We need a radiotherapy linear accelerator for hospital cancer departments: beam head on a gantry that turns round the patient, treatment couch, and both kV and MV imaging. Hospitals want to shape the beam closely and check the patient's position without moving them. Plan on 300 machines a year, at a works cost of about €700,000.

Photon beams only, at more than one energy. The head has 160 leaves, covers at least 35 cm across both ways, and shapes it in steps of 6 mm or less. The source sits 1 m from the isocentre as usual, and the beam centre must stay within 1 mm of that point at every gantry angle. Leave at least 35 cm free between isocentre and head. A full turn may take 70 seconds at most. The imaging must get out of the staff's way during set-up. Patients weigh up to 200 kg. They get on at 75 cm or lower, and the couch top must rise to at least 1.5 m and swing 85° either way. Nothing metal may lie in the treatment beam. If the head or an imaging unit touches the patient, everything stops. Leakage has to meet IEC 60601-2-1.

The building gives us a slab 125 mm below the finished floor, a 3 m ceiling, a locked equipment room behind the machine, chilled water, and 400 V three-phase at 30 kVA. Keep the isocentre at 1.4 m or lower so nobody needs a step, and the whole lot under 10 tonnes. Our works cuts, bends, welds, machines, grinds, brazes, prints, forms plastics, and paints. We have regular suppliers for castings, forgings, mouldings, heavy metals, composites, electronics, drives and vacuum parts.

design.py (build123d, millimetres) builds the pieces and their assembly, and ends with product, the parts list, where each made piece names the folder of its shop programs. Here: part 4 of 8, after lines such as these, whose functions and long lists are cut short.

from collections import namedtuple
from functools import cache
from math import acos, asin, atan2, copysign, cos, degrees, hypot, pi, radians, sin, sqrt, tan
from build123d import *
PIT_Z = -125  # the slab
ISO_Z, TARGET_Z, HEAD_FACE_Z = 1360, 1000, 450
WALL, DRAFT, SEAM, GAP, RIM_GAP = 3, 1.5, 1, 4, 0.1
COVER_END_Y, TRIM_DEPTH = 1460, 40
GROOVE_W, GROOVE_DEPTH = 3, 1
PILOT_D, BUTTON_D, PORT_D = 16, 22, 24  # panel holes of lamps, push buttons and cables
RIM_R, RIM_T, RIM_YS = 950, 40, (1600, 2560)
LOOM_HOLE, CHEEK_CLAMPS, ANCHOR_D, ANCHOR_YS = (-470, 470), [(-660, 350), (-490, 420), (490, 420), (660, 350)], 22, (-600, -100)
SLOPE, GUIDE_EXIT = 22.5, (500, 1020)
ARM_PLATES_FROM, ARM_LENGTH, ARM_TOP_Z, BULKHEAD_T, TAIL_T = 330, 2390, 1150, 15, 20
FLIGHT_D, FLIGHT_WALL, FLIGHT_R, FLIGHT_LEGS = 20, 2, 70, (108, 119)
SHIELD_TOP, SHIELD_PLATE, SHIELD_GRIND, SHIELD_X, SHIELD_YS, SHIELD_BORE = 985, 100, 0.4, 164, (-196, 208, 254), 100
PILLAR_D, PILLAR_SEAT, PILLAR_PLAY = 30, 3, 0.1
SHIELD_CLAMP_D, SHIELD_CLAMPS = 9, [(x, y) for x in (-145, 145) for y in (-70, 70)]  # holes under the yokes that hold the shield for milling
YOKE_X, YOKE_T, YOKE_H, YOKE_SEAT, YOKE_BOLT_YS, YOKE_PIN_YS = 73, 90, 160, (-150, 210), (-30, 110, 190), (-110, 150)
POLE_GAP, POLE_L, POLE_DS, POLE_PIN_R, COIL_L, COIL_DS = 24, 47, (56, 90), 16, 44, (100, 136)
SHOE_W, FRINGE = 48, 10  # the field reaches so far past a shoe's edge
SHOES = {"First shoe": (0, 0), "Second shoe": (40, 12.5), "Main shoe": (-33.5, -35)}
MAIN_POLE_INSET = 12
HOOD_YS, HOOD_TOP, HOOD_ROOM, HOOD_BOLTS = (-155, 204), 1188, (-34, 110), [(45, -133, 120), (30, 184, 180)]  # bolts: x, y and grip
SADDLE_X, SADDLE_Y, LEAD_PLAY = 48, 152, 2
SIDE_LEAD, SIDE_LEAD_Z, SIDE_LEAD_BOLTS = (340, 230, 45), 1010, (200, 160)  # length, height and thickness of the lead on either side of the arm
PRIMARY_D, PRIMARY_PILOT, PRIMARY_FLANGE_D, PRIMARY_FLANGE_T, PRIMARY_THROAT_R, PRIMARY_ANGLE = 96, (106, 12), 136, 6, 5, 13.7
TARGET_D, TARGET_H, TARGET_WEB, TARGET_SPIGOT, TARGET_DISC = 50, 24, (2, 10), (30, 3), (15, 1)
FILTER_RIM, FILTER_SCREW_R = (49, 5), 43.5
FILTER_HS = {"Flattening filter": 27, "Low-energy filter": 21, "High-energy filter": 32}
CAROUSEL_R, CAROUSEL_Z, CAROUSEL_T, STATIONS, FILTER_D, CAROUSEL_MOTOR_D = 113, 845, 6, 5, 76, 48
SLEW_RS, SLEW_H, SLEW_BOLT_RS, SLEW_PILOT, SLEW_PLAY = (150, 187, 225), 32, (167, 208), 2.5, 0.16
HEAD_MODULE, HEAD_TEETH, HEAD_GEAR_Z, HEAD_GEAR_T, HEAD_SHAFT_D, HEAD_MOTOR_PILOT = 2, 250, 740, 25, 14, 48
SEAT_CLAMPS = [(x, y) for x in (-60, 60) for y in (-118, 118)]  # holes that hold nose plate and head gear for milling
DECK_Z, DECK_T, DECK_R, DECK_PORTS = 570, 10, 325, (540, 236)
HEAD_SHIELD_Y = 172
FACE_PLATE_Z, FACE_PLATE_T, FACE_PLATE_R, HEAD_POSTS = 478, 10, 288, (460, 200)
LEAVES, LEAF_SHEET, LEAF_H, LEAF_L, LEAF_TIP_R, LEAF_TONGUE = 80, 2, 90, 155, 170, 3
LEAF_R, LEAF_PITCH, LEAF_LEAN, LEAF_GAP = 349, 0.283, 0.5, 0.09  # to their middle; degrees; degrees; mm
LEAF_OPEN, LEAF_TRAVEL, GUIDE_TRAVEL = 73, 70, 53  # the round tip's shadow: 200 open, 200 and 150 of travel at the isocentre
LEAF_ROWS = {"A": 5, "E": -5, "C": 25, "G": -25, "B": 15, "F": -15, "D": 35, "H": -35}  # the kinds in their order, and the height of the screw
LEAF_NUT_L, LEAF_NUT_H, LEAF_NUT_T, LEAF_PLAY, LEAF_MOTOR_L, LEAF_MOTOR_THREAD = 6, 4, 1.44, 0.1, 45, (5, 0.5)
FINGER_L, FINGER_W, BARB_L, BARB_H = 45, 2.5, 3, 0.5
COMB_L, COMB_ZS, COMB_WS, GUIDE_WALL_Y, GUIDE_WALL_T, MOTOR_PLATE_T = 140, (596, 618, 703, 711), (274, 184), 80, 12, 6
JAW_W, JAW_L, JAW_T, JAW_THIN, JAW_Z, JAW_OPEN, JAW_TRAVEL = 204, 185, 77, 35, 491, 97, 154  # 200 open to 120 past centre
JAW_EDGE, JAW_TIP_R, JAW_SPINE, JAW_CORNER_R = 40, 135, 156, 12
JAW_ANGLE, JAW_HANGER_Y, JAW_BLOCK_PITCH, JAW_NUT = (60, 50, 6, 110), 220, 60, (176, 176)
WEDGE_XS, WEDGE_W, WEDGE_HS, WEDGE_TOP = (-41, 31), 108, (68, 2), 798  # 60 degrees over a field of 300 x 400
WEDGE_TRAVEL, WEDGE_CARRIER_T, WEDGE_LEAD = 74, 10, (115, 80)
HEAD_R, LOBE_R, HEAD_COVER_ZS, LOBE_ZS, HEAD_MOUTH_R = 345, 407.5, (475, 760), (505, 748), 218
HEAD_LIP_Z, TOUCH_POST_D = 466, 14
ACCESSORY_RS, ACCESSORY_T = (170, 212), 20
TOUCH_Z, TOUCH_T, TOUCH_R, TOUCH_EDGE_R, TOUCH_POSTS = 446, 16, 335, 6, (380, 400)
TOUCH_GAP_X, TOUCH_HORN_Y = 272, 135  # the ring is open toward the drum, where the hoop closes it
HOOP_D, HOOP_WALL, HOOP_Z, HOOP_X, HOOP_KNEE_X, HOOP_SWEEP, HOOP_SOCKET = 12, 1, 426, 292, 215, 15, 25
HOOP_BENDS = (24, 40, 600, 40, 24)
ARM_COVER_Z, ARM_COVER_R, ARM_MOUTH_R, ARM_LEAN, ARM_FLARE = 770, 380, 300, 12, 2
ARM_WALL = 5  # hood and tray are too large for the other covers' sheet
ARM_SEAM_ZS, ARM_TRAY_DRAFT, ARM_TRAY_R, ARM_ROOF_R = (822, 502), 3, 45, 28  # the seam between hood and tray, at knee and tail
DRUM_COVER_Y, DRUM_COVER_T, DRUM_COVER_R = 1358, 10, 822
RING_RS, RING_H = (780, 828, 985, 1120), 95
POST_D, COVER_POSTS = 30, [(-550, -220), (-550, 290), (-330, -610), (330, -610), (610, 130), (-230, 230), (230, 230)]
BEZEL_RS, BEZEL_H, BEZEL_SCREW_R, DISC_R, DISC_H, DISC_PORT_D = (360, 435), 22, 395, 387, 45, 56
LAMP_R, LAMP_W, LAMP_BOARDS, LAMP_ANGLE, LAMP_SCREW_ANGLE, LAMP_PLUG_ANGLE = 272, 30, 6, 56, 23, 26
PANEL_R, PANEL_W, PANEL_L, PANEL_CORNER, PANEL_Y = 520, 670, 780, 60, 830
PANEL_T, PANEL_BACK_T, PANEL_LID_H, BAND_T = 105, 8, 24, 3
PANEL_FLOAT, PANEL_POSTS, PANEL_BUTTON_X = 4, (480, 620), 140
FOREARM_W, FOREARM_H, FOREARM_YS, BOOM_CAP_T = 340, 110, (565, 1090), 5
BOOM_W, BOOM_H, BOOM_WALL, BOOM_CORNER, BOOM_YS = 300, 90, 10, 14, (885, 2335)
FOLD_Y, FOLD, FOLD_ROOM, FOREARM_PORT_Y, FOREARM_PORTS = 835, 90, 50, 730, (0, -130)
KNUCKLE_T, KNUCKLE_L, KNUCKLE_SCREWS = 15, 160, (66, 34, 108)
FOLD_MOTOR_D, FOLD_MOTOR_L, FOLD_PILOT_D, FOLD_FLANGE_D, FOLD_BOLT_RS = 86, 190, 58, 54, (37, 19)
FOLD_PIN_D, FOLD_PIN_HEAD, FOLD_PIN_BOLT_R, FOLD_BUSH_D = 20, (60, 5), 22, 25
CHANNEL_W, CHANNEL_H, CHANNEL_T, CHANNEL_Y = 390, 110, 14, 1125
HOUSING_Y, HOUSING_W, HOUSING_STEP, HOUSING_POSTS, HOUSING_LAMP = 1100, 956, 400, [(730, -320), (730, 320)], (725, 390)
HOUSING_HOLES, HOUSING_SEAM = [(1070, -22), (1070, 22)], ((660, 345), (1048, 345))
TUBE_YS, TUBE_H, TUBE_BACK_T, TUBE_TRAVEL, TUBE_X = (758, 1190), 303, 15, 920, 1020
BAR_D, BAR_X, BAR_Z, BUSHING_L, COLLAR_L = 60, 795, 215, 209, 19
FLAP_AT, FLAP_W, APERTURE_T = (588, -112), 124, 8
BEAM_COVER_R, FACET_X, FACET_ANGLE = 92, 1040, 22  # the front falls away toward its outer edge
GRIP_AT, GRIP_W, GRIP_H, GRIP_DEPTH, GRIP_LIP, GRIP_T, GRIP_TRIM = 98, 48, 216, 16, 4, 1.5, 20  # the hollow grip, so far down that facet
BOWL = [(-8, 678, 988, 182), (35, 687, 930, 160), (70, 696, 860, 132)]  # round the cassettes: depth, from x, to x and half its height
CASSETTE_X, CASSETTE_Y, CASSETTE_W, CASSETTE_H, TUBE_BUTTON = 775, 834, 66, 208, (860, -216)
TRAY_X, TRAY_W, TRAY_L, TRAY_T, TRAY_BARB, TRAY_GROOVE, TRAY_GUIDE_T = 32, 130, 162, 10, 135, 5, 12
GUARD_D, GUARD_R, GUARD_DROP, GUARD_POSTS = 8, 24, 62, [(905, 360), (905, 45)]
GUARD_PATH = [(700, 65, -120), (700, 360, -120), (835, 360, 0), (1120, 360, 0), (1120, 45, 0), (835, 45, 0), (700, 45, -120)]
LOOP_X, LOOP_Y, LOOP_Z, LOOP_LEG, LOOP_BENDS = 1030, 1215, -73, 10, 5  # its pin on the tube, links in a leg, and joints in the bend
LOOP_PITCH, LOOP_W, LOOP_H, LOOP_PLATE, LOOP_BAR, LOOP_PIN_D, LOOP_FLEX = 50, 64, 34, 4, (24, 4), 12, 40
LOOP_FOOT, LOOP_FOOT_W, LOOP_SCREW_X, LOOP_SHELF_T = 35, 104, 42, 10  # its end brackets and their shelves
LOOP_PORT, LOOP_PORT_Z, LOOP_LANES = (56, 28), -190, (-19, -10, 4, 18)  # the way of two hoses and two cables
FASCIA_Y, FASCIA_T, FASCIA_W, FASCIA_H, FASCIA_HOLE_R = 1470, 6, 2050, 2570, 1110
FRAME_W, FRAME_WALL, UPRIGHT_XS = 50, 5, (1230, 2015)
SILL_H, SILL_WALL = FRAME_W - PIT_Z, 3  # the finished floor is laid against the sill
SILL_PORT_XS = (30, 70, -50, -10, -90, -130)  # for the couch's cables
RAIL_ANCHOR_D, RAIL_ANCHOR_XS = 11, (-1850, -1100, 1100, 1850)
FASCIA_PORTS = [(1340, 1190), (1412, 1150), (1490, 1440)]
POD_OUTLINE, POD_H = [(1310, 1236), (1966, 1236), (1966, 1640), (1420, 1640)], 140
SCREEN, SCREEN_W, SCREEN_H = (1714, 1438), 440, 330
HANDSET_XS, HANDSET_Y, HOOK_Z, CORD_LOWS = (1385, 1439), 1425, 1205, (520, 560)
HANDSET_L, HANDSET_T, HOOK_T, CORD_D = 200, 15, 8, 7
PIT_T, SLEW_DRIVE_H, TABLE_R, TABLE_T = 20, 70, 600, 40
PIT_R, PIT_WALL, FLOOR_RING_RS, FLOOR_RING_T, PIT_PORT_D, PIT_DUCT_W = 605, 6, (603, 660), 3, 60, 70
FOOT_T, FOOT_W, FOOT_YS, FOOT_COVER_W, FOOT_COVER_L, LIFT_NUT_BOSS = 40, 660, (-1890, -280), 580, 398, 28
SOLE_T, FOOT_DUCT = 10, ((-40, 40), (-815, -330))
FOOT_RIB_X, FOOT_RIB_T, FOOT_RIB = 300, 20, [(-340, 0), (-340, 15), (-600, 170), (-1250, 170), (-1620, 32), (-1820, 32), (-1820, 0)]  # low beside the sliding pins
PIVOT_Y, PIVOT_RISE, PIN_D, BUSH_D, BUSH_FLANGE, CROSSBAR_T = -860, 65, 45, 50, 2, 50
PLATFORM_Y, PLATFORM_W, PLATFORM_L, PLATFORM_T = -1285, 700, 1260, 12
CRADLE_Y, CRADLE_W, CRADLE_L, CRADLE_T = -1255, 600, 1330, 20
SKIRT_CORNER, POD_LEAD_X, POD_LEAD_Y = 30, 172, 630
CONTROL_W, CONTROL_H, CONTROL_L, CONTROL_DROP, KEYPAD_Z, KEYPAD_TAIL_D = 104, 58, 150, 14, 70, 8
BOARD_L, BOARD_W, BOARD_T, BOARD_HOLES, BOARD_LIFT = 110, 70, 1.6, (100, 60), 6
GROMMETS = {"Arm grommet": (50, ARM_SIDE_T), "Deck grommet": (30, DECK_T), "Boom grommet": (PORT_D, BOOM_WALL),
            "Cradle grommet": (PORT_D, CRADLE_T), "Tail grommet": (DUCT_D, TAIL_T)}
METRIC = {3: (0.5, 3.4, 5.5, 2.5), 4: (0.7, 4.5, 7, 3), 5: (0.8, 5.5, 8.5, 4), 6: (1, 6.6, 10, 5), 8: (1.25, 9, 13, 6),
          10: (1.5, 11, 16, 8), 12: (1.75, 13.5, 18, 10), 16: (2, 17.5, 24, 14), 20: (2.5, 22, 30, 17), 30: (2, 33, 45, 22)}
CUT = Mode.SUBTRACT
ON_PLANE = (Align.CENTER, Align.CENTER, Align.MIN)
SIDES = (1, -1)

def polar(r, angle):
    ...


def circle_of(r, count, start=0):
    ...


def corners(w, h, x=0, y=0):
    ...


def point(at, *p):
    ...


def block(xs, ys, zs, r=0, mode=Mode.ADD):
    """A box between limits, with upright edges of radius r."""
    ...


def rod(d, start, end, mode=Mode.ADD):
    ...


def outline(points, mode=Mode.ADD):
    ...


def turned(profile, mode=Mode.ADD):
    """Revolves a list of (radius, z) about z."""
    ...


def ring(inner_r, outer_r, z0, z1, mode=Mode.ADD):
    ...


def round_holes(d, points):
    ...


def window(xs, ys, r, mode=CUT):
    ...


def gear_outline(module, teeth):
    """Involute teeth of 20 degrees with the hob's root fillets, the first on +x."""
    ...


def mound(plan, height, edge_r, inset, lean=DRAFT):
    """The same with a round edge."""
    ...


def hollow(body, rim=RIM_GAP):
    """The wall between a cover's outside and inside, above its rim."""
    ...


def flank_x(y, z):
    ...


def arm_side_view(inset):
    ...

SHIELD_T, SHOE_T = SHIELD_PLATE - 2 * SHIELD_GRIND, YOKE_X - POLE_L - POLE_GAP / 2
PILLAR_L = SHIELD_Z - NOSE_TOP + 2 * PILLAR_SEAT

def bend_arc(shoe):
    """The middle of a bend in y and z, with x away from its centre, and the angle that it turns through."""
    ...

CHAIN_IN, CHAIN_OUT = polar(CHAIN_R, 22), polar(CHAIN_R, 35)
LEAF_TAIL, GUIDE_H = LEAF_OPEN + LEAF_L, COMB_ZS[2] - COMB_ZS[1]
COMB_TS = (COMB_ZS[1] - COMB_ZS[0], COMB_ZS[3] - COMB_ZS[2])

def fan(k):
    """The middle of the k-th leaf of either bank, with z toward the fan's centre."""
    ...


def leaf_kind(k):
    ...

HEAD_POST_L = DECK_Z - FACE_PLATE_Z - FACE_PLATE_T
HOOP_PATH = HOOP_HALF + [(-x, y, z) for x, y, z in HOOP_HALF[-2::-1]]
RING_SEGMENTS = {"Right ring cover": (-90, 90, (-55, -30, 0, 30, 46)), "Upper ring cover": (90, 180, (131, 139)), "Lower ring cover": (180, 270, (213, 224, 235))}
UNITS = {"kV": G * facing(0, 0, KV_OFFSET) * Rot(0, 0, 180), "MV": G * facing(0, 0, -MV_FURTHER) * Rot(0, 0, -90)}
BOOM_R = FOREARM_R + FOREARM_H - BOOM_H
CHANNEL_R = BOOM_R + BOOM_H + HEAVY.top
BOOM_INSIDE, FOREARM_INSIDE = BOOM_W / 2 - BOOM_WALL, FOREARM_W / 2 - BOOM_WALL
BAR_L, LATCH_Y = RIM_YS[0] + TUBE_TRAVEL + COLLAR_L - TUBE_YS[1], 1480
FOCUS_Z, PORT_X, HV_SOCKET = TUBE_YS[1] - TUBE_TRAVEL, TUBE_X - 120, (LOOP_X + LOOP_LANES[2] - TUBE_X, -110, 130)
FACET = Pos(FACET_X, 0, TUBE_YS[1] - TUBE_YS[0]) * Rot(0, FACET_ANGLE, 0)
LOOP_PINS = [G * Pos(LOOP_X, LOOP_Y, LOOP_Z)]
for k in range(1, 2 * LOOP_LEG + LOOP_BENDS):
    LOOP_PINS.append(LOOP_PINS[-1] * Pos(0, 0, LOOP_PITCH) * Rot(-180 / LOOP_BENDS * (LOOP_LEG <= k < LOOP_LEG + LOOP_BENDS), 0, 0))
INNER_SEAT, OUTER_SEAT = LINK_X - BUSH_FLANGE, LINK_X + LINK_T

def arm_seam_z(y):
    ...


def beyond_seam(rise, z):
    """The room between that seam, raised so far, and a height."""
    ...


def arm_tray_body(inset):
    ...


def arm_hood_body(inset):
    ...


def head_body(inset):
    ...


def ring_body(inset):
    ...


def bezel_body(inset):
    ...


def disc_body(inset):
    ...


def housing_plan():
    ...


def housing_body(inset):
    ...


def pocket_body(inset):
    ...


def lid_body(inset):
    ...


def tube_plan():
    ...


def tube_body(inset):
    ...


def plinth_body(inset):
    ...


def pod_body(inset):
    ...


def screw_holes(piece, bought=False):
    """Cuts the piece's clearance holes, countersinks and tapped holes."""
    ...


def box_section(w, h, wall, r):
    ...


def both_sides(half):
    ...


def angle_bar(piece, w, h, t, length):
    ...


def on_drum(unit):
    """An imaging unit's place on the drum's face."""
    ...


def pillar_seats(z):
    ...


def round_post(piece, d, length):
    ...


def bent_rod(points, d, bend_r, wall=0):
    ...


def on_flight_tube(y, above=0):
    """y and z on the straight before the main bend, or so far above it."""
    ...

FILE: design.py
def lead_slab(points, half, mode=Mode.ADD):
    with BuildSketch(Plane.YZ) as side_view:
        outline(points)
    extrude(side_view.sketch, half, both=True, mode=mode)


def flight_tube_way():
    rod(FLIGHT_D + 2 * LEAD_PLAY, (0, *on_flight_tube(HOOD_ROOM[1] - 6)), (0, *on_flight_tube(HOOD_YS[1] + 10)), CUT)


def make_target_hood():
    # It fills the gap between the yokes, and steps down between the coils and between the shoes.
    (front, back), (near, far), (low, high) = HOOD_YS, HOOD_ROOM, (SHIELD_TOP + grip for _, _, grip in HOOD_BOLTS)
    sill, porch, centre = SHIELD_TOP + 21, -PRIMARY_FLANGE_D / 2 - LEAD_PLAY, point(bend_arc("Main shoe")[0], -FLIGHT_R, 0, 0)
    side_view = [(front, SHIELD_TOP), (front, low), (front + 42, low), (front + 42, 1150), (-75, HOOD_TOP), (back - 40, HOOD_TOP), (back - 40, high), (back, high),
                 on_flight_tube(back), on_flight_tube(far), (near, sill), (porch, sill), (porch, SHIELD_TOP)]
    round_bend = [tuple(centre + polar(FLIGHT_R + FLIGHT_D / 2 + 5, 90 - SLOPE + k * SLOPE))[:2] for k in range(6)]
    with BuildPart() as p:
        lead_slab(side_view, YOKE_X - 1)
        lead_slab([(far, SHIELD_TOP), on_flight_tube(far, FLIGHT_D / 2 + 5), *round_bend, (near, round_bend[-1][1]), (near, SHIELD_TOP)], YOKE_X, CUT)
        for x, (y, z, _), r in ((POLE_GAP / 2, centre, FLIGHT_R - MAIN_POLE_INSET + POLE_DS[1] / 2), (YOKE_X - COIL_L, point(bend_arc("Main shoe")[0], -MAIN_POLE_INSET, 0, 0), COIL_DS[1] / 2)):
            with BuildSketch(Plane.YZ.offset(x - LEAD_PLAY), Plane.YZ.offset(-YOKE_X)):
                with Locations((y, z - 2 * r)):
                    SlotCenterToCenter(4 * r, 2 * (r + LEAD_PLAY + 1), rotation=90)
                window(HOOD_ROOM, (SHIELD_TOP, HOOD_TOP), 0, Mode.INTERSECT)
            extrude(amount=YOKE_X - x + LEAD_PLAY, mode=CUT)
        flight_tube_way()
        screw_holes("Target hood", True)
    return p.part


def make_target_saddle():
    # closes the way to the rear under the flight tube
    over_motor = SHIELD_TOP + 34
    with BuildPart() as p:
        lead_slab([(SADDLE_Y, SHIELD_TOP), (HOOD_YS[1], SHIELD_TOP), on_flight_tube(HOOD_YS[1]), on_flight_tube(HOOD_ROOM[1]),
                   (HOOD_ROOM[1], over_motor), (SADDLE_Y, over_motor)], SADDLE_X)
        flight_tube_way()
        screw_holes("Target saddle", True)
    return p.part


def make_target_cheek():
    with BuildPart() as p:
        with BuildSketch():
            RectangleRounded(*SIDE_LEAD[:2], 60)
        extrude(amount=SIDE_LEAD[2])
        screw_holes("Target cheek", True)
    return p.part


def shield_plan():
    front, back, ears = SHIELD_YS
    with BuildSketch() as s:
        outline(both_sides([(SHIELD_X, front), (SHIELD_X, ears), (110, ears), (80, back)]))
        fillet(s.vertices(), 10)
    return s.sketch


def make_target_shield():
    with BuildPart() as p:
        with BuildSketch():
            add(shield_plan())
            round_holes(SHIELD_BORE, [(0, 0)])
            round_holes(SHIELD_CLAMP_D, SHIELD_CLAMPS)
            round_holes(CAROUSEL_MOTOR_D + 2, [(0, CAROUSEL_R)])
        extrude(amount=SHIELD_T)
        rod(PRIMARY_PILOT[0], (0, 0, SHIELD_T - PRIMARY_PILOT[1] - 1), (0, 0, SHIELD_T), CUT)
        pillar_seats(0)
        screw_holes("Target shield")
    return p.part


def make_shield_pillar():
    with BuildPart() as p:
        ring(METRIC[12][1] / 2, PILLAR_D / 2, 0, PILLAR_L)
        chamfer(p.edges().filter_by(GeomType.CIRCLE).group_by(SortBy.RADIUS)[-1], 0.5)
    return p.part


def make_primary_collimator():
    spread, (pilot, step), apex = tan(radians(PRIMARY_ANGLE)), (PRIMARY_PILOT[0] / 2 - 0.03, PRIMARY_PILOT[1]), TARGET_Z - SHIELD_TOP
    with BuildPart() as p:
        turned([((apex + SHIELD_T) * spread, -SHIELD_T), (PRIMARY_D / 2 - 1, -SHIELD_T), (PRIMARY_D / 2, 1 - SHIELD_T), (PRIMARY_D / 2, -step), (pilot - 1, -step), (pilot, 1 - step), (pilot, 0),
                (PRIMARY_FLANGE_D / 2, 0), (PRIMARY_FLANGE_D / 2, PRIMARY_FLANGE_T), (PRIMARY_THROAT_R, PRIMARY_FLANGE_T), (PRIMARY_THROAT_R, apex - PRIMARY_THROAT_R / spread)])
        rod(TARGET_SPIGOT[0], (0, 0, PRIMARY_FLANGE_T - TARGET_SPIGOT[1] - 1), (0, 0, PRIMARY_FLANGE_T), CUT)
        screw_holes("Primary collimator", True)
    return p.part


def yoke_outline(stock=0):
    """The flux returns through the shield, on which the milled sole stands; the notch behind it clears a pillar's bolt."""
    (toe, heel), z, top = YOKE_SEAT, SHIELD_TOP, SHIELD_TOP + YOKE_H
    return [(toe, z - stock), (heel, z - stock), (heel, z + 16), (250, z + 16), (262, z + 4), (440, z + 4), (460, 1070), (435, 1105), (230, top), (-80, top), (toe, 1070)]


def make_magnet_yoke():
    with BuildPart() as p:
        with BuildSketch():
            outline(yoke_outline())
        extrude(amount=YOKE_T)
        screw_holes("Magnet yoke")
    return p.part


def pole(piece, d):
    with BuildPart() as p:
        Cylinder(d / 2, POLE_L, align=ON_PLANE)
        chamfer(p.edges().filter_by(GeomType.CIRCLE), 1)
        screw_holes(piece)
    return p.part


def make_slalom_pole():
    return pole("Slalom pole", POLE_DS[0])


def make_main_pole():
    return pole("Main pole", POLE_DS[1])


def pole_shoe(piece):
    """A plate that follows the beam's arc; its slanted edges stand back from the arc's ends by the fringe."""
    angle, inner, outer = bend_arc(piece)[1], [], []
    for end, slant in zip((-1, 1), SHOES[piece]):
        sense = copysign(1, end * angle)
        edge = end * angle / 2 - sense * slant
        middle = Vector(polar(FLIGHT_R, end * angle / 2)) - (FLIGHT_R, 0) + polar(FRINGE / cos(radians(slant)), end * angle / 2 - sense * 90)
        reach = Vector(polar(SHOE_W / 2 / cos(radians(slant)), edge))
        inner.append(middle - reach)
        outer.append(middle + reach)
    with BuildPart() as p:
        with BuildSketch() as s:
            with BuildLine():
                Polyline(outer[0], *inner, outer[1])
                ThreePointArc(outer[1], (SHOE_W / 2, 0), outer[0]) if abs(angle) > 90 else Line(*outer)
            make_face()
            fillet(s.vertices(), 2)
        extrude(amount=SHOE_T, dir=(0, 0, 1))
        screw_holes(piece)
    return p.part


def make_first_shoe():
    return pole_shoe("First shoe")


def make_second_shoe():
    return pole_shoe("Second shoe")


def make_main_shoe():
    return pole_shoe("Main shoe")


def make_filter_carousel():
    with BuildPart() as p:
        with BuildSketch():
            Circle(CAROUSEL_R + 52)
            round_holes(FILTER_D, circle_of(CAROUSEL_R, STATIONS, 90))
        extrude(amount=CAROUSEL_T)
        screw_holes("Filter carousel")
    return p.part


def filter_flank(piece):
    (r, t), height = FILTER_RIM, FILTER_HS[piece]
    return [(r, t), (37, t), (16, t + round(0.45 * (height - t))), (2, height)]


def filter_cone(piece):
    with BuildPart() as p:
        turned([(0, 0), (FILTER_RIM[0], 0), *filter_flank(piece), (0, FILTER_HS[piece])])
        screw_holes(piece)
    return p.part


def make_flattening_filter():
    return filter_cone("Flattening filter")


def make_low_energy_filter():
    return filter_cone("Low-energy filter")


def make_high_energy_filter():
    return filter_cone("High-energy filter")


# ---------------------------------------------------------------- collimator

def make_head_gear():
    with BuildSketch() as opening:  # for the beam and the wedge, and narrowing toward the field lamp
        half = [(WEDGE_XS[0] - WEDGE_TRAVEL - 4, 57), (57, 57), (190, 14)]
        outline([*half, *((x, -y) for x, y in half[::-1])])
        fillet(opening.vertices(), 4)
    with BuildPart() as p:
        with BuildSketch():
            add(gear_outline(HEAD_MODULE, HEAD_TEETH))
            add(opening.sketch, mode=CUT)
            round_holes(12, [CHAIN_OUT, WEDGE_LEAD])
            round_holes(6.6, SEAT_CLAMPS)
        extrude(amount=HEAD_GEAR_T)
        ring(SLEW_RS[0] - SLEW_PLAY / 2, SLEW_RS[1] + 1, HEAD_GEAR_T - SLEW_PILOT, HEAD_GEAR_T, CUT)  # centres it on the bearing
        screw_holes("Head gear")
    return p.part


def make_head_shield():
    with BuildPart() as p:
        with BuildSketch() as s:
            Circle(DECK_R)
            window((-245, 245), (HEAD_SHIELD_Y, DECK_R + 1), 0, Mode.INTERSECT)
            fillet(s.vertices(), 8)
        extrude(amount=HEAD_GEAR_Z - DECK_Z - DECK_T)
        screw_holes("Head shield")
    return p.part


def make_head_deck():
    with BuildPart() as p:
        with BuildSketch():
            Circle(DECK_R)
            RectangleRounded(744, 220, 20)
            RectangleRounded(176, 176, 10, mode=CUT)
            round_holes(GROMMETS["Deck grommet"][0], corners(*DECK_PORTS))
        extrude(amount=DECK_T)
        screw_holes("Head deck")
    return p.part


def make_wedge_carrier():
    heel, y = WEDGE_XS[0], WEDGE_W / 2 + 1
    back = heel - WEDGE_CARRIER_T
    with BuildPart() as p:
        with BuildSketch():
            outline([(back, -66), (10, -93), (56, -93), (56, -y), (heel, -y), (heel, y), (19, y), (19, 67), (back, 67)])
        extrude(amount=WEDGE_CARRIER_T)
        screw_holes("Wedge carrier")
    return p.part


def make_wedge():
    with BuildPart() as p:
        with BuildSketch(Plane.XZ):
            outline([(WEDGE_XS[0], 0), (WEDGE_XS[1], 0), (WEDGE_XS[1], -WEDGE_HS[1]), (WEDGE_XS[0], -WEDGE_HS[0])])
        extrude(amount=WEDGE_W / 2, both=True)
        screw_holes("Wedge")
    return p.part


def comb_grooves(side):
    """y and z along the lower (-1) or upper (1) comb's face: a groove for each leaf whose tongue is on that side, and a land for each of the others."""
    spots = []
    for k in range(LEAVES):
        reach = LEAF_H / 2 + LEAF_PLAY + LEAF_TONGUE * (side * LEAF_ROWS[leaf_kind(k)] > 0)
        spots += [point(fan(k + half), 0, 0, side * reach) for half in (-0.5, 0.5)]
    return [(spot.Y, spot.Z - COMB_ZS[side + 1]) for spot in spots]


def comb_cut(side):
    """What the broach takes from a comb."""
    face = comb_grooves(side)
    if side < 0:
        return [*face, (face[-1][0], COMB_TS[0] + 1), (face[0][0], COMB_TS[0] + 1)]
    edge = COMB_WS[1] / 2 + 1
    return [*face, (face[-1][0], 0), (edge, 0), (edge, -9), (-edge, -9), (-edge, 0), (face[0][0] - 0.6, 0)]


def comb(piece, width, zs, side):
    with BuildPart() as p:
        block((-COMB_L / 2, COMB_L / 2), (-width / 2, width / 2), zs)
        with BuildSketch(Plane.YZ):  # broached, not wire-eroded
            outline(comb_cut(side))
        extrude(amount=COMB_L / 2, both=True, mode=CUT)
        screw_holes(piece)
    return p.part


def make_lower_comb():
    return comb("Lower comb", COMB_WS[0], (0, COMB_TS[0]), -1)


def make_upper_comb():
    return comb("Upper comb", COMB_WS[1], (-8, COMB_TS[1]), 1)


def make_guide_wall():
    with BuildPart() as p:
        Box(COMB_L, GUIDE_WALL_T, GUIDE_H, align=ON_PLANE)
        screw_holes("Guide wall")
    return p.part


LEAF_MOTOR_SPOTS = [tuple(point(fan(k), 0, 0, LEAF_ROWS[leaf_kind(k)]))[1:] for k in range(LEAVES)]


def make_leaf_motor_plate():
    with BuildPart() as p:
        with BuildSketch():
            window((-COMB_WS[1] / 2, COMB_WS[1] / 2), (COMB_ZS[1] - 10, COMB_ZS[2]), 3, Mode.ADD)
            round_holes(LEAF_MOTOR_THREAD[0], LEAF_MOTOR_SPOTS)
        extrude(amount=MOTOR_PLATE_T)
        screw_holes("Leaf motor plate")
    return p.part


def leaf_plan(kind):
    """A leaf's tongue lies on the side of its screw. The nut is pushed in from the tail, and catches behind the barb of a springy finger."""
    half, row, seat = LEAF_H / 2, abs(LEAF_ROWS[kind]), LEAF_NUT_H / 2
    shoulder = LEAF_TIP_R - sqrt(LEAF_TIP_R ** 2 - half ** 2) - LEAF_L
    with BuildSketch() as s:
        with BuildLine():
            Polyline((shoulder, -half), (0, -half), (0, half + LEAF_TONGUE), (shoulder + LEAF_TONGUE, half + LEAF_TONGUE), (shoulder, half))
            ThreePointArc((shoulder, half), (-LEAF_L, 0), (shoulder, -half))
        make_face()
        notch = [(-BARB_L - LEAF_NUT_L, -seat), (-BARB_L, -seat), (-BARB_L, BARB_H - seat), (0, -seat - 0.2), (0, seat), (-BARB_L - LEAF_NUT_L, seat)]
        outline([(x, row + y) for x, y in notch], CUT)
        window((-LEAF_TRAVEL - BARB_L - LEAF_NUT_L - 4, -BARB_L), (row - 1, row + 1), 0)
        window((-FINGER_L, 0), (row - FINGER_W - 3, row - FINGER_W - 1), 0)
        if LEAF_ROWS[kind] < 0:
            mirror(about=Plane.XZ, mode=Mode.REPLACE)
    return s.sketch


def leaf_flank(side):
    """The plane of a leaf's ground flank, facing outward."""
    return Plane(Pos(0, LEAF_R) * Rot(-side * LEAF_PITCH / 2, 0, 0) * Rot(90 - 90 * side, 0, 0) * Pos(0, 0, -LEAF_GAP / 2))


def leaf_blade(kind):
    with BuildPart() as p:
        extrude(leaf_plan(kind), LEAF_SHEET / 2, both=True)
        for side in SIDES:
            split(bisect_by=leaf_flank(side), keep=Keep.BOTTOM)
    return p.part


def make_leaf_a():
    return leaf_blade("A")


def make_leaf_b():
    return leaf_blade("B")


def make_leaf_c():
    return leaf_blade("C")


def make_leaf_d():
    return leaf_blade("D")


def make_leaf_e():
    return leaf_blade("E")


def make_leaf_f():
    return leaf_blade("F")


def make_leaf_g():
    return leaf_blade("G")


def make_leaf_h():
    return leaf_blade("H")


def make_diaphragm():
    shoulder = JAW_TIP_R - sqrt(JAW_TIP_R ** 2 - (JAW_T / 2) ** 2)
    with BuildPart() as p:
        with BuildSketch(Plane.YZ):
            with BuildLine():
                Polyline((shoulder, 0), (JAW_L, 0), (JAW_L, JAW_T), (shoulder, JAW_T))
                ThreePointArc((shoulder, JAW_T), (0, JAW_T / 2), (shoulder, 0))  # the field's edge is a tangent to it at any opening
            make_face()
        extrude(amount=JAW_W / 2, both=True)
        for xs in ((JAW_SPINE / 2, JAW_W), (-JAW_W, -JAW_SPINE / 2)):  # the thin zones, which the leaves also shade
            block(xs, (JAW_EDGE, 2 * JAW_L), (JAW_THIN, JAW_T), JAW_CORNER_R, CUT)
        screw_holes("Diaphragm", True)
    return p.part


def make_diaphragm_hanger():
    return angle_bar("Diaphragm hanger", *JAW_ANGLE)


def make_head_post():
    return round_post("Head post", 20, HEAD_POST_L)


# ---------------------------------------------------------------- head face and covers

def make_face_plate():
    with BuildPart() as p:
        with BuildSketch():
            Circle(FACE_PLATE_R)
            RectangleRounded(226, 226, 40, mode=CUT)
        extrude(amount=FACE_PLATE_T)
        screw_holes("Face plate")
    return p.part


def make_accessory_ring():
    with BuildPart() as p:
        ring(*ACCESSORY_RS, 0, ACCESSORY_T)
        screw_holes("Accessory ring")
    return p.part


def make_crosswire_window():
    with BuildPart() as p:
        with BuildSketch() as s:
            Rectangle(250, 274)
            chamfer(s.vertices(), 42)
        extrude(amount=1)
        screw_holes("Crosswire window")
    return p.part


def make_head_cover():
    with BuildPart() as p:
        add(head_body(0))
        add(head_body(WALL), mode=CUT)
        block((SEAM, 500), (-400, 400), (HEAD_LIP_Z, HEAD_COVER_ZS[1]), mode=Mode.INTERSECT)
        for spot in corners(*TOUCH_POSTS)[:2]:
            rod(TOUCH_POST_D + 1, (*spot, HEAD_LIP_Z), (*spot, FACE_PLATE_Z), CUT)
        screw_holes("Head cover")
    return p.part


def touch_plan():
    with BuildSketch() as grips:
        Circle(LOBE_R - 22)
        Circle(LOBE_R - 90, mode=CUT)
        window((0, LOBE_R), (-95, 95), 0, Mode.INTERSECT)
        outline([(240, -45), (295, -45), (280, -135), (200, -160)])
        fillet([v for v in grips.vertices() if abs(v.Y) > 1], 16)
        mirror(about=Plane.YZ)
    with BuildSketch() as s:
        outline(both_sides([(220, -185), (440, -100), (440, 100), (220, 185)]))
        Circle(LOBE_R, mode=Mode.INTERSECT)
        Circle(TOUCH_R)
        window((-LOBE_R, LOBE_R), (TOUCH_HORN_Y, LOBE_R), 0)
        fillet([v for v in s.vertices() if abs(v.Y) > 1], 40)
        window((-TOUCH_GAP_X, TOUCH_GAP_X), (-20, LOBE_R), 30)
        Circle(HEAD_MOUTH_R, mode=CUT)
        fillet([v for v in s.vertices() if abs(hypot(v.X, v.Y) - HEAD_MOUTH_R) < 1 or hypot(abs(v.X) - TOUCH_GAP_X, v.Y - TOUCH_HORN_Y) < 1], 10)
        add(grips.sketch, mode=CUT)
    return s.sketch


def make_touch_ring():
    with BuildPart() as p:
        extrude(touch_plan(), TOUCH_T, dir=(0, 0, 1))
        fillet(p.edges().filter_by(Plane.XY), TOUCH_EDGE_R)
        screw_holes("Touch ring")
    return p.part


def make_touch_hoop():
    return bent_rod(HOOP_PATH, HOOP_D, HOOP_BENDS, HOOP_WALL)


def make_arm_hood():
    with BuildPart() as p:
        add(arm_hood_body(0))
        add([arm_hood_body(ARM_WALL), beyond_seam(SEAM, 0)], mode=CUT)
        split(bisect_by=Plane.XZ.offset(-COVER_END_Y))
        screw_holes("Arm hood")
    return p.part


def make_arm_tray():
    with BuildPart() as p:
        add(arm_tray_body(0))
        add([arm_tray_body(ARM_WALL), beyond_seam(0, ARM_TOP_Z)], mode=CUT)
        split(bisect_by=Plane.XZ.offset(-COVER_END_Y))
        rod(2 * ARM_MOUTH_R, (0, 0, ARM_COVER_Z - 20), (0, 0, ARM_COVER_Z + 30), CUT)
        screw_holes("Arm tray")
    return p.part


def mirrored(part):
    with BuildPart() as p:
        add(part)
        mirror(about=Plane.YZ, mode=Mode.REPLACE)
    return p.part


@cache
def drum_openings():
    """What passes through the turning covers: the two panel housings and the tube's bars."""
    with BuildSketch() as s:
        with Locations(*map(on_drum, UNITS)):
            add(offset(housing_plan(), GAP, mode=Mode.PRIVATE))
        with Locations((BAR_X, BAR_Z), (BAR_X, -BAR_Z)):
            Circle(56)
    return s.sketch


def make_drum_cover():
    with BuildSketch() as arm:
        rear = DRUM_COVER_Y + DRUM_COVER_T
        chin, jowl = (min(spot.Z for spot, _ in arm_side_view(0).find_intersection_points(Axis((x, rear, 0), (0, 0, 1)))) - GAP for x in (0, 400))
        seam_z = arm_seam_z(rear)
        widest = flank_x(rear, seam_z) + GAP
        outline(both_sides([(widest - (seam_z - 300) * tan(radians(ARM_TRAY_DRAFT)), 300), (widest, seam_z), (flank_x(rear, 1000) + GAP, 1000)]))
        sag_r = (400 ** 2 + (jowl - chin) ** 2) / (2 * (jowl - chin))
        with Locations((0, chin + sag_r)):
            Circle(sag_r, mode=Mode.INTERSECT)
        fillet(arm.vertices().group_by(Axis.Y)[0], ARM_TRAY_R + GAP)
    with BuildPart() as p:
        with BuildSketch():
            Circle(DRUM_COVER_R)
            add([drum_openings(), arm.sketch], mode=CUT)
            round_holes(DISC_PORT_D, [(0, 0)])
        extrude(amount=DRUM_COVER_T)
        screw_holes("Drum cover")
    return p.part


@cache
def ring_region(piece):
    start, end, _ = RING_SEGMENTS[piece]
    with BuildSketch() as s:
        outline([(0, 0), *(polar(1400, start + 1 + (end - start - 2) * k / 6) for k in range(7))])
        Circle(RING_RS[3] + 15, mode=Mode.INTERSECT)
        Circle(RING_RS[0], mode=CUT)
        outline(both_sides([(flank_x(COVER_END_Y, z) + GAP, z) for z in (300, 1300)]), CUT)
        add(drum_openings(), mode=CUT)
        with Locations(*map(on_drum, UNITS)):
            window((900, 1300), (-HOUSING_STEP, HOUSING_STEP), 0)
        chain_port()
        with Locations((LOOP_X, LOOP_Z - LOOP_FOOT - LOOP_SHELF_T / 2)):
            SlotOverall(LOOP_FOOT_W + 3 * GAP, LOOP_SHELF_T + 3 * GAP, mode=CUT)
    region = s.faces().sort_by(SortBy.AREA)[-1]
    return region.fillet_2d(5, [v for v in region.vertices() if hypot(v.X, v.Y) < RING_RS[0] + 1])


def ring_cover(piece):
    with BuildPart() as p:
        hollow(ring_body)
        extrude(ring_region(piece), RING_H + 1, dir=(0, 0, 1), mode=Mode.INTERSECT)
        screw_holes(piece)
    return p.part


def make_right_ring_cover():
    return ring_cover("Right ring cover")


def make_upper_ring_cover():
    return ring_cover("Upper ring cover")


def make_lower_ring_cover():
    return ring_cover("Lower ring cover")


def make_bezel():
    with BuildPart() as p:
        hollow(bezel_body)
        Hole(BEZEL_RS[0])
        screw_holes("Bezel")
    return p.part


def make_lit_disc():
    with BuildPart() as p:
        hollow(disc_body)
    return p.part


def make_lamp_board():
    with BuildPart() as p:
        with BuildSketch():
            with Locations((-LAMP_R, 0)):
                Circle(LAMP_R + LAMP_W / 2)
                Circle(LAMP_R - LAMP_W / 2, mode=CUT)
                outline([(0, 0), *(polar(2 * LAMP_R, side * LAMP_ANGLE / 2) for side in SIDES)], Mode.INTERSECT)
        extrude(amount=BOARD_T)
        screw_holes("Lamp board")
    return p.part


def make_axis_board():
    with BuildPart() as p:
        Box(BOARD_L, BOARD_W, BOARD_T, align=ON_PLANE)
        screw_holes("Axis board")
    return p.part


def make_service_flap():
    with BuildPart() as p:
        with BuildSketch() as s:
            Rectangle(FLAP_W, FLAP_W)
            fillet(s.vertices().group_by(Axis.X)[0], 60)
        extrude(amount=DRUM_COVER_T)
        screw_holes("Service flap")
    return p.part


# ---------------------------------------------------------------- imaging panels

def trim(opening, height):
    """Cuts an opening in a formed cover's face."""
    extrude(Pos(0, 0, height + 1) * opening, -TRIM_DEPTH, dir=(0, 0, 1), mode=CUT)


def seam_grooves(runs, height):
    with BuildSketch(Plane.XY.offset(height)) as s:
        for start, end in runs:
            SlotCenterPoint((Vector(start) + Vector(end)) / 2, end, GROOVE_W)
    extrude(s.sketch, -GROOVE_DEPTH, mode=CUT)


def boom_opening():
    with BuildSketch() as s:
        window((BOOM_R - 6, CHANNEL_R + 4), (-BOOM_W / 2 - 6, BOOM_W / 2 + 6), 15, Mode.ADD)
    return s.sketch


def make_panel_arm_housing():
    depth = COVER_END_Y - HOUSING_Y
    with BuildPart() as p:
        hollow(housing_body)
        trim(boom_opening(), depth)
        rod(PILOT_D, (*HOUSING_LAMP, depth - 5), (*HOUSING_LAMP, depth), CUT)
        seam_grooves([HOUSING_SEAM], depth)
        screw_holes("Panel arm housing")
    return p.part


def make_pocket_frame():
    with BuildPart() as p:
        hollow(pocket_body)
        screw_holes("Pocket frame")
    return p.part


def make_boom_channel():
    with BuildPart() as p:
        with BuildSketch():
            window((-CHANNEL_W / 2, CHANNEL_W / 2), (0, CHANNEL_H), 0, Mode.ADD)
            window((CHANNEL_T - CHANNEL_W / 2, CHANNEL_W / 2 - CHANNEL_T), (CHANNEL_T, CHANNEL_H), 0)
        extrude(amount=RIM_YS[0] - CHANNEL_Y)
        screw_holes("Boom channel")
    return p.part


def make_boom():
    with BuildPart() as p:
        with BuildSketch():
            box_section(BOOM_H, BOOM_W, BOOM_WALL, BOOM_CORNER)
        extrude(amount=BOOM_YS[0] - BOOM_YS[1])
        screw_holes("Boom")
    return p.part


def forearm_opening():
    """The outer wall is cut away behind the fold, where the boom lies in the forearm."""
    half = FOREARM_W / 2 - BOOM_CORNER - 1
    with BuildSketch(Plane.YZ) as s:
        window((-half, half), (FOREARM_YS[0] - FOREARM_YS[1] - 20, FOREARM_YS[0] - FOLD_Y + FOLD_ROOM), 7, Mode.ADD)
    return s.sketch


def make_forearm():
    port_z = FOREARM_YS[0] - FOREARM_PORT_Y
    with BuildPart() as p:
        with BuildSketch():
            box_section(FOREARM_H, FOREARM_W, BOOM_WALL, BOOM_CORNER)
        extrude(amount=FOREARM_YS[0] - FOREARM_YS[1])
        extrude(forearm_opening(), FOREARM_H, mode=CUT)
        for y in FOREARM_PORTS:
            rod(PORT_D, (-FOREARM_H, y, port_z), (0, y, port_z), CUT)
        screw_holes("Forearm")
    return p.part


def knuckle(piece, bore=0):
    half = BOOM_H / 2 - BOOM_CORNER
    with BuildPart() as p:
        with BuildSketch() as s:
            Circle(BOOM_H / 2)
            window((0, KNUCKLE_L), (-half, half), 0, Mode.ADD)
            fillet([v for v in s.vertices() if v.X > 0], 8)
            if bore:
                Circle(bore / 2, mode=CUT)
        extrude(amount=KNUCKLE_T)
        screw_holes(piece)
    return p.part


def make_drive_knuckle():
    return knuckle("Drive knuckle", FOLD_PILOT_D + 0.4)


def make_pin_knuckle():
    return knuckle("Pin knuckle")


FOLD_PIN_L, FOLD_JOURNAL_D = FOREARM_W / 2 - BOOM_INSIDE + KNUCKLE_T, FOLD_PIN_D - 0.05

def make_fold_pin():
    r, head_r, t = FOLD_JOURNAL_D / 2, FOLD_PIN_HEAD[0] / 2, FOLD_PIN_HEAD[1]
    with BuildPart() as p:
        turned([(0, -FOLD_PIN_L), (r - 1, -FOLD_PIN_L), (r, 1 - FOLD_PIN_L), (r, 0), (head_r, 0), (head_r, t - 1), (head_r - 1, t), (0, t)])
        screw_holes("Fold pin")
    return p.part


def make_boom_cap():
    with BuildPart() as p:
        with BuildSketch():
            RectangleRounded(FOREARM_H + 4, FOREARM_W + 6, BOOM_CORNER)
        extrude(amount=BOOM_CAP_T)
        screw_holes("Boom cap")
    return p.part


def make_panel_back():
    with BuildPart() as p:
        with BuildSketch():
            RectangleRounded(PANEL_L, PANEL_W, PANEL_CORNER)
            offset(amount=-BAND_T - PANEL_FLOAT)
            with Locations((PANEL_Y - FOREARM_PORT_Y, 0)):
                SlotOverall(280, 44, rotation=90, mode=CUT)
        extrude(amount=PANEL_BACK_T)
        screw_holes("Panel back")
    return p.part


# Strips bent round a plate: inside sizes along x and y, inside radius, from z, to z
BANDS = {"Panel band": (PANEL_L - 2 * BAND_T, PANEL_W - 2 * BAND_T, PANEL_CORNER - BAND_T, 0, 92),
         "Platform skirt": (PLATFORM_W, PLATFORM_L, SKIRT_CORNER, -45, 48), "Cradle skirt": (CRADLE_W, CRADLE_L, SKIRT_CORNER, -2, CRADLE_T + 36)}


def bent_band(piece):
    w, length, r, z0, z1 = BANDS[piece]
    with BuildPart() as p:
        with BuildSketch(Plane.XY.offset(z0)):
            box_section(w + 2 * BAND_T, length + 2 * BAND_T, BAND_T, r + BAND_T)
            window((-w, 0), (-SEAM / 2, SEAM / 2), 0)
        extrude(amount=z1 - z0)
        screw_holes(piece)
    return p.part


def make_panel_band():
    return bent_band("Panel band")


def make_panel_lid():
    with BuildPart() as p:
        hollow(lid_body)
        screw_holes("Panel lid")
    return p.part


# ---------------------------------------------------------------- kV tube

def barrel(w, h):
    """The outline of the two cassettes together."""
    with BuildSketch() as s:
        with BuildLine():
            for side in SIDES:
                ThreePointArc((side * (w / 2 - 22), -h / 2), (side * w / 2, 0), (side * (w / 2 - 22), h / 2))
                Line((22 - w / 2, side * h / 2), (w / 2 - 22, side * h / 2))
        make_face()
        fillet(s.vertices(), 8)
    return s.sketch


def cassette_opening():
    return Pos(CASSETTE_X, 0) * barrel(2 * CASSETTE_W + GAP, CASSETTE_H + GAP)


def lens(w, h):
    with BuildSketch() as s:
        with BuildLine():
            for side in SIDES:
                ThreePointArc((side * 5, -h / 2), (side * w / 2, 0), (side * 5, h / 2))
                Line((-5, side * h / 2), (5, side * h / 2))
        make_face()
        fillet(s.vertices(), 5.5)
    return s.sketch


def grip_opening():
    return Pos(point(FACET, GRIP_AT, 0, 0).X, 0) * lens((GRIP_W - 2 * GRIP_LIP) * cos(radians(FACET_ANGLE)) + SEAM, GRIP_H - 2 * GRIP_LIP + SEAM)


def make_tube_grip():
    with BuildPart() as p:
        extrude(lens(GRIP_W, GRIP_H), GRIP_T, dir=(0, 0, 1))
        for inset, mode in ((0, Mode.ADD), (GRIP_T, CUT)):
            w, h = GRIP_W - 2 * (GRIP_LIP + inset), GRIP_H - 2 * (GRIP_LIP + inset)
            loft([Pos(0, 0, inset) * lens(w, h), Pos(0, 0, inset - GRIP_DEPTH) * lens(w - GRIP_DEPTH, h - 3 * GRIP_DEPTH)], mode=mode)
    return p.part


def chain_seat(front):
    """The end of a shelf that a chain's end bracket stands on, with the cables' way."""
    window((-LOOP_FOOT_W / 2, LOOP_FOOT_W / 2), (front, LOOP_H / 2 + 3), 3, Mode.ADD)
    RectangleRounded(LOOP_W - 4 * LOOP_PLATE, LOOP_H - 2 * LOOP_BAR[1], 4, mode=CUT)


def make_chain_shelf():
    with BuildPart() as p:
        with BuildSketch():
            chain_seat(TUBE_YS[1] - LOOP_Y)
        extrude(amount=LOOP_SHELF_T)
        screw_holes("Chain shelf")
    return p.part


def make_chain_arm():
    # from the drum's front rim, out through the ring cover
    rim = RIM_YS[0] - LOOP_PINS[-1].position.Y
    with BuildPart() as p:
        with BuildSketch() as s:
            outline([(0, 0), (0, 95), (-170, 95), (-170, rim), (-210, rim), (-210, 55), (-45, 55), (-45, 0)])
            fillet([v for v in s.vertices() if 1 < v.Y < rim - 1], 12)
            chain_seat(-LOOP_H / 2 - 6)
        extrude(amount=LOOP_SHELF_T)
        screw_holes("Chain arm")
    return p.part


def chain_port():
    with Locations((LOOP_X, LOOP_PORT_Z)):
        RectangleRounded(*LOOP_PORT, 11, mode=CUT)


def make_tube_housing():
    depth = TUBE_YS[1] - TUBE_YS[0]
    with BuildPart() as seam:  # of the round cover that the beam passes
        with BuildSketch(Plane.YZ.offset(CASSETTE_X)):
            with Locations((0, FOCUS_Z)):
                Circle(BEAM_COVER_R + GROOVE_W / 2)
                Circle(BEAM_COVER_R - GROOVE_W / 2, mode=CUT)
        extrude(amount=-200)
        add(Pos(GROOVE_DEPTH, 0) * tube_body(0), mode=CUT)
    with BuildPart() as p:
        hollow(tube_body)
        trim(cassette_opening(), depth - BOWL[-1][0] + 5)
        trim(grip_opening(), depth - GRIP_TRIM)
        add(seam.part, mode=CUT)
        rod(BUTTON_D, (*TUBE_BUTTON, depth - 5), (*TUBE_BUTTON, depth), CUT)
        screw_holes("Tube housing")
    return p.part


def make_tube_back_plate():
    with BuildPart() as p:
        with BuildSketch():
            add(tube_plan())
            offset(amount=-WALL - 0.4)
            chain_port()
        extrude(amount=TUBE_BACK_T)
        screw_holes("Tube back plate")
    return p.part


def make_tube_bar():
    with BuildPart() as p:
        rod(BAR_D, (0, 0, 0), (0, 0, -BAR_L))
        screw_holes("Tube bar")
    return p.part


FLAP_SEAMS = [((664, y), (end, y)) for y, end in ((FLAP_AT[1] + FLAP_W / 2, 745), (FLAP_AT[1] - FLAP_W / 2, 712))]


def plinth_openings():
    with BuildSketch() as s:
        with Locations((BAR_X, BAR_Z), (BAR_X, -BAR_Z)):
            Circle(BAR_D / 2 + 4)
    return s.sketch


def make_tube_plinth():
    with BuildPart() as p:
        hollow(plinth_body)
        extrude(plinth_openings(), 70, mode=CUT)
        seam_grooves(FLAP_SEAMS, BEZEL_H)
        screw_holes("Tube plinth")
    return p.part


def make_cassette_guide():
    half = TUBE_YS[1] - CASSETTE_Y - FOCUS_Z
    with BuildPart() as p:
        with BuildSketch():
            window((-47, PORT_X - CASSETTE_X + 30), (-half, half), 4, Mode.ADD)
            round_holes(14, corners(2 * TRAY_X, 2 * (TRAY_BARB - half)))  # the trays' barbs catch here
        extrude(amount=TRAY_GUIDE_T)
        with Locations(*((side * TRAY_X, 0, TRAY_GUIDE_T - TRAY_GROOVE - 0.2) for side in SIDES)):
            Box(TRAY_T + 0.4, 2 * half, TRAY_GUIDE_T, align=ON_PLANE, mode=CUT)
        screw_holes("Cassette guide")
    return p.part


def make_cassette_tray():
    edge = TRAY_W / 2
    with BuildPart() as p:
        with BuildSketch():
            window((-edge, edge), (-TRAY_L, 0), 0, Mode.ADD)
            window((-46, 46), (CASSETTE_Y - TUBE_TRAVEL - 50, CASSETTE_Y - TUBE_TRAVEL + 50), 5)
            window((edge - 8, edge - 4), (-TRAY_L, 80 - TRAY_L), 0)  # frees the latch arm
            outline([(edge + x, y - TRAY_BARB) for x, y in ((0, -3), (1.2, 2), (1.2, 4.2), (0, 4.8))])
        extrude(amount=TRAY_T)
        screw_holes("Cassette tray")
    return p.part


def make_aperture_plate():
    # trims the beam to the detector
    with BuildPart() as p:
        with BuildSketch():
            RectangleRounded(104, 136, 5)
            RectangleRounded(60, 60, 2, mode=CUT)
        extrude(amount=APERTURE_T)
        screw_holes("Aperture plate")
    return p.part


def make_cassette_front():
    with BuildPart() as p:
        with BuildSketch():
            add(barrel(2 * CASSETTE_W, CASSETTE_H))
            window((SEAM, 2 * CASSETTE_W), (-CASSETTE_H, CASSETTE_H), 0, Mode.INTERSECT)
        extrude(amount=FASCIA_T)
        screw_holes("Cassette front")
    return p.part


def make_cassette_handle():
    with BuildPart() as p:
        with BuildSketch():
            with Locations((0, -100)):
                Circle(130)
                Circle(120, mode=CUT)
            split(bisect_by=Plane.ZX)
        extrude(amount=20)
    return p.part


def make_touch_guard():
    return bent_rod(GUARD_PATH, GUARD_D, GUARD_R)


# ---------------------------------------------------------------- fascia

def anchored_rail(h, wall, ports=()):
    with BuildPart() as p:
        with BuildSketch(Plane.YZ):
            box_section(FRAME_W, h, wall, 2 * wall)
        extrude(amount=FASCIA_W, both=True)
        with Locations(*((x, 0) for x in RAIL_ANCHOR_XS)):  # to slab and ceiling
            Hole(RAIL_ANCHOR_D / 2)
        for x in ports:
            rod(PORT_D, (x, -FRAME_W, 0), (x, FRAME_W, 0), CUT)
    return p.part


def make_fascia_sill():
    return anchored_rail(SILL_H, SILL_WALL, SILL_PORT_XS)


def make_fascia_rail():
    return anchored_rail(FRAME_W, FRAME_WALL)


def make_fascia_upright():
    with BuildPart() as p:
        with BuildSketch():
            box_section(FRAME_W, FRAME_W, FRAME_WALL, 2 * FRAME_WALL)
        extrude(amount=FASCIA_H / 2 - FRAME_W, both=True)
        screw_holes("Fascia upright")
    return p.part


@cache
def make_right_wall_panel():
    with BuildPart() as p:
        with BuildSketch():
            outline([(SEAM, 0), (FASCIA_W, 0), (FASCIA_W, FASCIA_H), (1020, FASCIA_H), (1020, 2680), (SEAM, 2680)])
            round_holes(2 * FASCIA_HOLE_R, [(0, ISO_Z)])
            round_holes(PILOT_D, FASCIA_PORTS)
        extrude(amount=FASCIA_T)
        screw_holes("Right wall panel")
    return p.part


def make_left_wall_panel():
    return mirrored(make_right_wall_panel())


def make_arch_panel():
    with BuildPart() as p:
        with BuildSketch():
            with BuildLine():
                Polyline((SEAM / 2, 2650), (SEAM / 2, 0), (1955, 0))
                ThreePointArc((1955, 0), (1805, 1337), (1595, 1890))
                Line((1595, 1890), (1620, 1925))
                ThreePointArc((1620, 1925), (1223, 2282), (SEAM / 2, 2650))
            make_face()
            round_holes(2 * FASCIA_HOLE_R, [(0, ISO_Z)])
            round_holes(PILOT_D, FASCIA_PORTS)
        extrude(amount=FASCIA_T)
        screw_holes("Arch panel")
    return p.part


def screen_opening():
    with BuildSketch() as s:
        RectangleRounded(SCREEN_W, SCREEN_H, 8)
    return s.sketch


@cache
def make_right_monitor_pod():
    with BuildPart() as p:
        hollow(pod_body)
        trim(screen_opening(), POD_H)
    return p.part


def make_left_monitor_pod():
    return mirrored(make_right_monitor_pod())


def make_pod_block():
    return round_post("Pod block", POST_D, POD_H - WALL)


def make_handset_hook():
    reach = FASCIA_Y - HANDSET_Y
    with BuildPart() as p:
        with BuildSketch():
            window((-62, 62), (-reach - 22, 0), 6, Mode.ADD)
            for x in (side * (HANDSET_XS[1] - HANDSET_XS[0]) / 2 for side in SIDES):
                window((x - 10.5, x + 10.5), (-reach - 30, 5 - reach), 2)
        extrude(amount=HOOK_T)
        screw_holes("Handset hook")
    return p.part


@cache
def handset_body(inset):
    with BuildSketch() as plan:
        outline(both_sides([(17, -HANDSET_L), (22, -150), (18, -105), (25, -55), (24, -HOOK_T - 1)]))
        fillet(plan.vertices(), 14)
    with BuildPart() as p:
        add(mound(plan.sketch, HANDSET_T, 6, inset))
        if not inset:  # it hangs by this tab
            block((-10, 10), (-HOOK_T - 2, 1), (0, WALL - 0.5))
            with BuildSketch():
                window((-20, 20), (0, WALL), 0, Mode.ADD)
            extrude(amount=HANDSET_T, taper=0.5)
    return p.part


def make_handset_shell():
    with BuildPart() as p:
        hollow(handset_body, 0)
        rod(CORD_D, (0, 10 - HANDSET_L, 0), (0, -HANDSET_L - 1, 0), CUT)
        rod(KEYPAD_TAIL_D, (0, -50, 0), (0, -50, HANDSET_T), CUT)
    return p.part


# ---------------------------------------------------------------- couch

def make_pit_plate():
    with BuildPart() as p:
        with BuildSketch():
            Circle(PIT_R + 15)
            Circle(380, mode=CUT)
            window((-PIT_DUCT_W / 2, PIT_DUCT_W / 2), (0, 2 * PIT_R), 0)  # the couch's cables pass under the slew drive
            round_holes(ANCHOR_D, circle_of(505, 4, 15))
        extrude(amount=PIT_T)
        screw_holes("Pit plate")
    return p.part


def make_pit_wall():
    depth = -PIT_Z - PIT_T
    with BuildPart() as p:
        ring(PIT_R, PIT_R + PIT_WALL, 0, depth)
        rod(PIT_PORT_D, (0, 0, depth / 2), (0, 2 * PIT_R, depth / 2), CUT)  # for the couch's cables
    return p.part


def make_floor_ring():
    with BuildPart() as p:
        ring(*FLOOR_RING_RS, 0, FLOOR_RING_T)
    return p.part


def make_turntable():
    with BuildPart() as p:
        with BuildSketch():
            Circle(TABLE_R)
            window((-35, 35), (-385, -290), 25)
        extrude(amount=TABLE_T)
        screw_holes("Turntable")
    return p.part


def make_couch_foot():
    with BuildPart() as p:
        with BuildSketch():
            window((-FOOT_W / 2, FOOT_W / 2), FOOT_YS, 60, Mode.ADD)
            window(*FOOT_DUCT, 30)
            window((-80, 80), (-1780, -1380), 40)
        extrude(amount=FOOT_T)
        screw_holes("Couch foot")
    return p.part


def make_foot_sole():
    with BuildPart() as p:
        with BuildSketch():
            Circle(TABLE_R - 5)
            window((-FOOT_W / 2, FOOT_W / 2), FOOT_YS, 60, Mode.INTERSECT)
            window(*FOOT_DUCT, 30)
        extrude(amount=SOLE_T)
        screw_holes("Foot sole")
    return p.part


def make_foot_rib():
    with BuildPart() as p:
        with BuildSketch() as s:
            outline(FOOT_RIB)
            fillet([v for v in s.vertices() if v.Y > 0], 20)
            round_holes(PIN_D + 17, [(PIVOT_Y, PIVOT_RISE)])  # the pivot's pin and its key go through
        extrude(amount=FOOT_RIB_T)
    return p.part


def make_foot_cover():
    with BuildPart() as p:
        with BuildSketch():
            RectangleRounded(FOOT_COVER_W, FOOT_COVER_L, 60)
        extrude(amount=BAND_T)
        screw_holes("Foot cover")
    return p.part


def crossbar(piece, half, zs):
    with BuildPart() as p:
        block((-half, half), (-CROSSBAR_T / 2, CROSSBAR_T / 2), zs)
        screw_holes(piece)
    return p.part


def make_lower_crossbar():
    return crossbar("Lower crossbar", INNER_SEAT, (-PIVOT_RISE, 25))


def make_upper_crossbar():
    return crossbar("Upper crossbar", OUTER_SEAT, (-25, PIVOT_RISE))


def make_upper_slider():
    return crossbar("Upper slider", INNER_SEAT, (-25, 25))
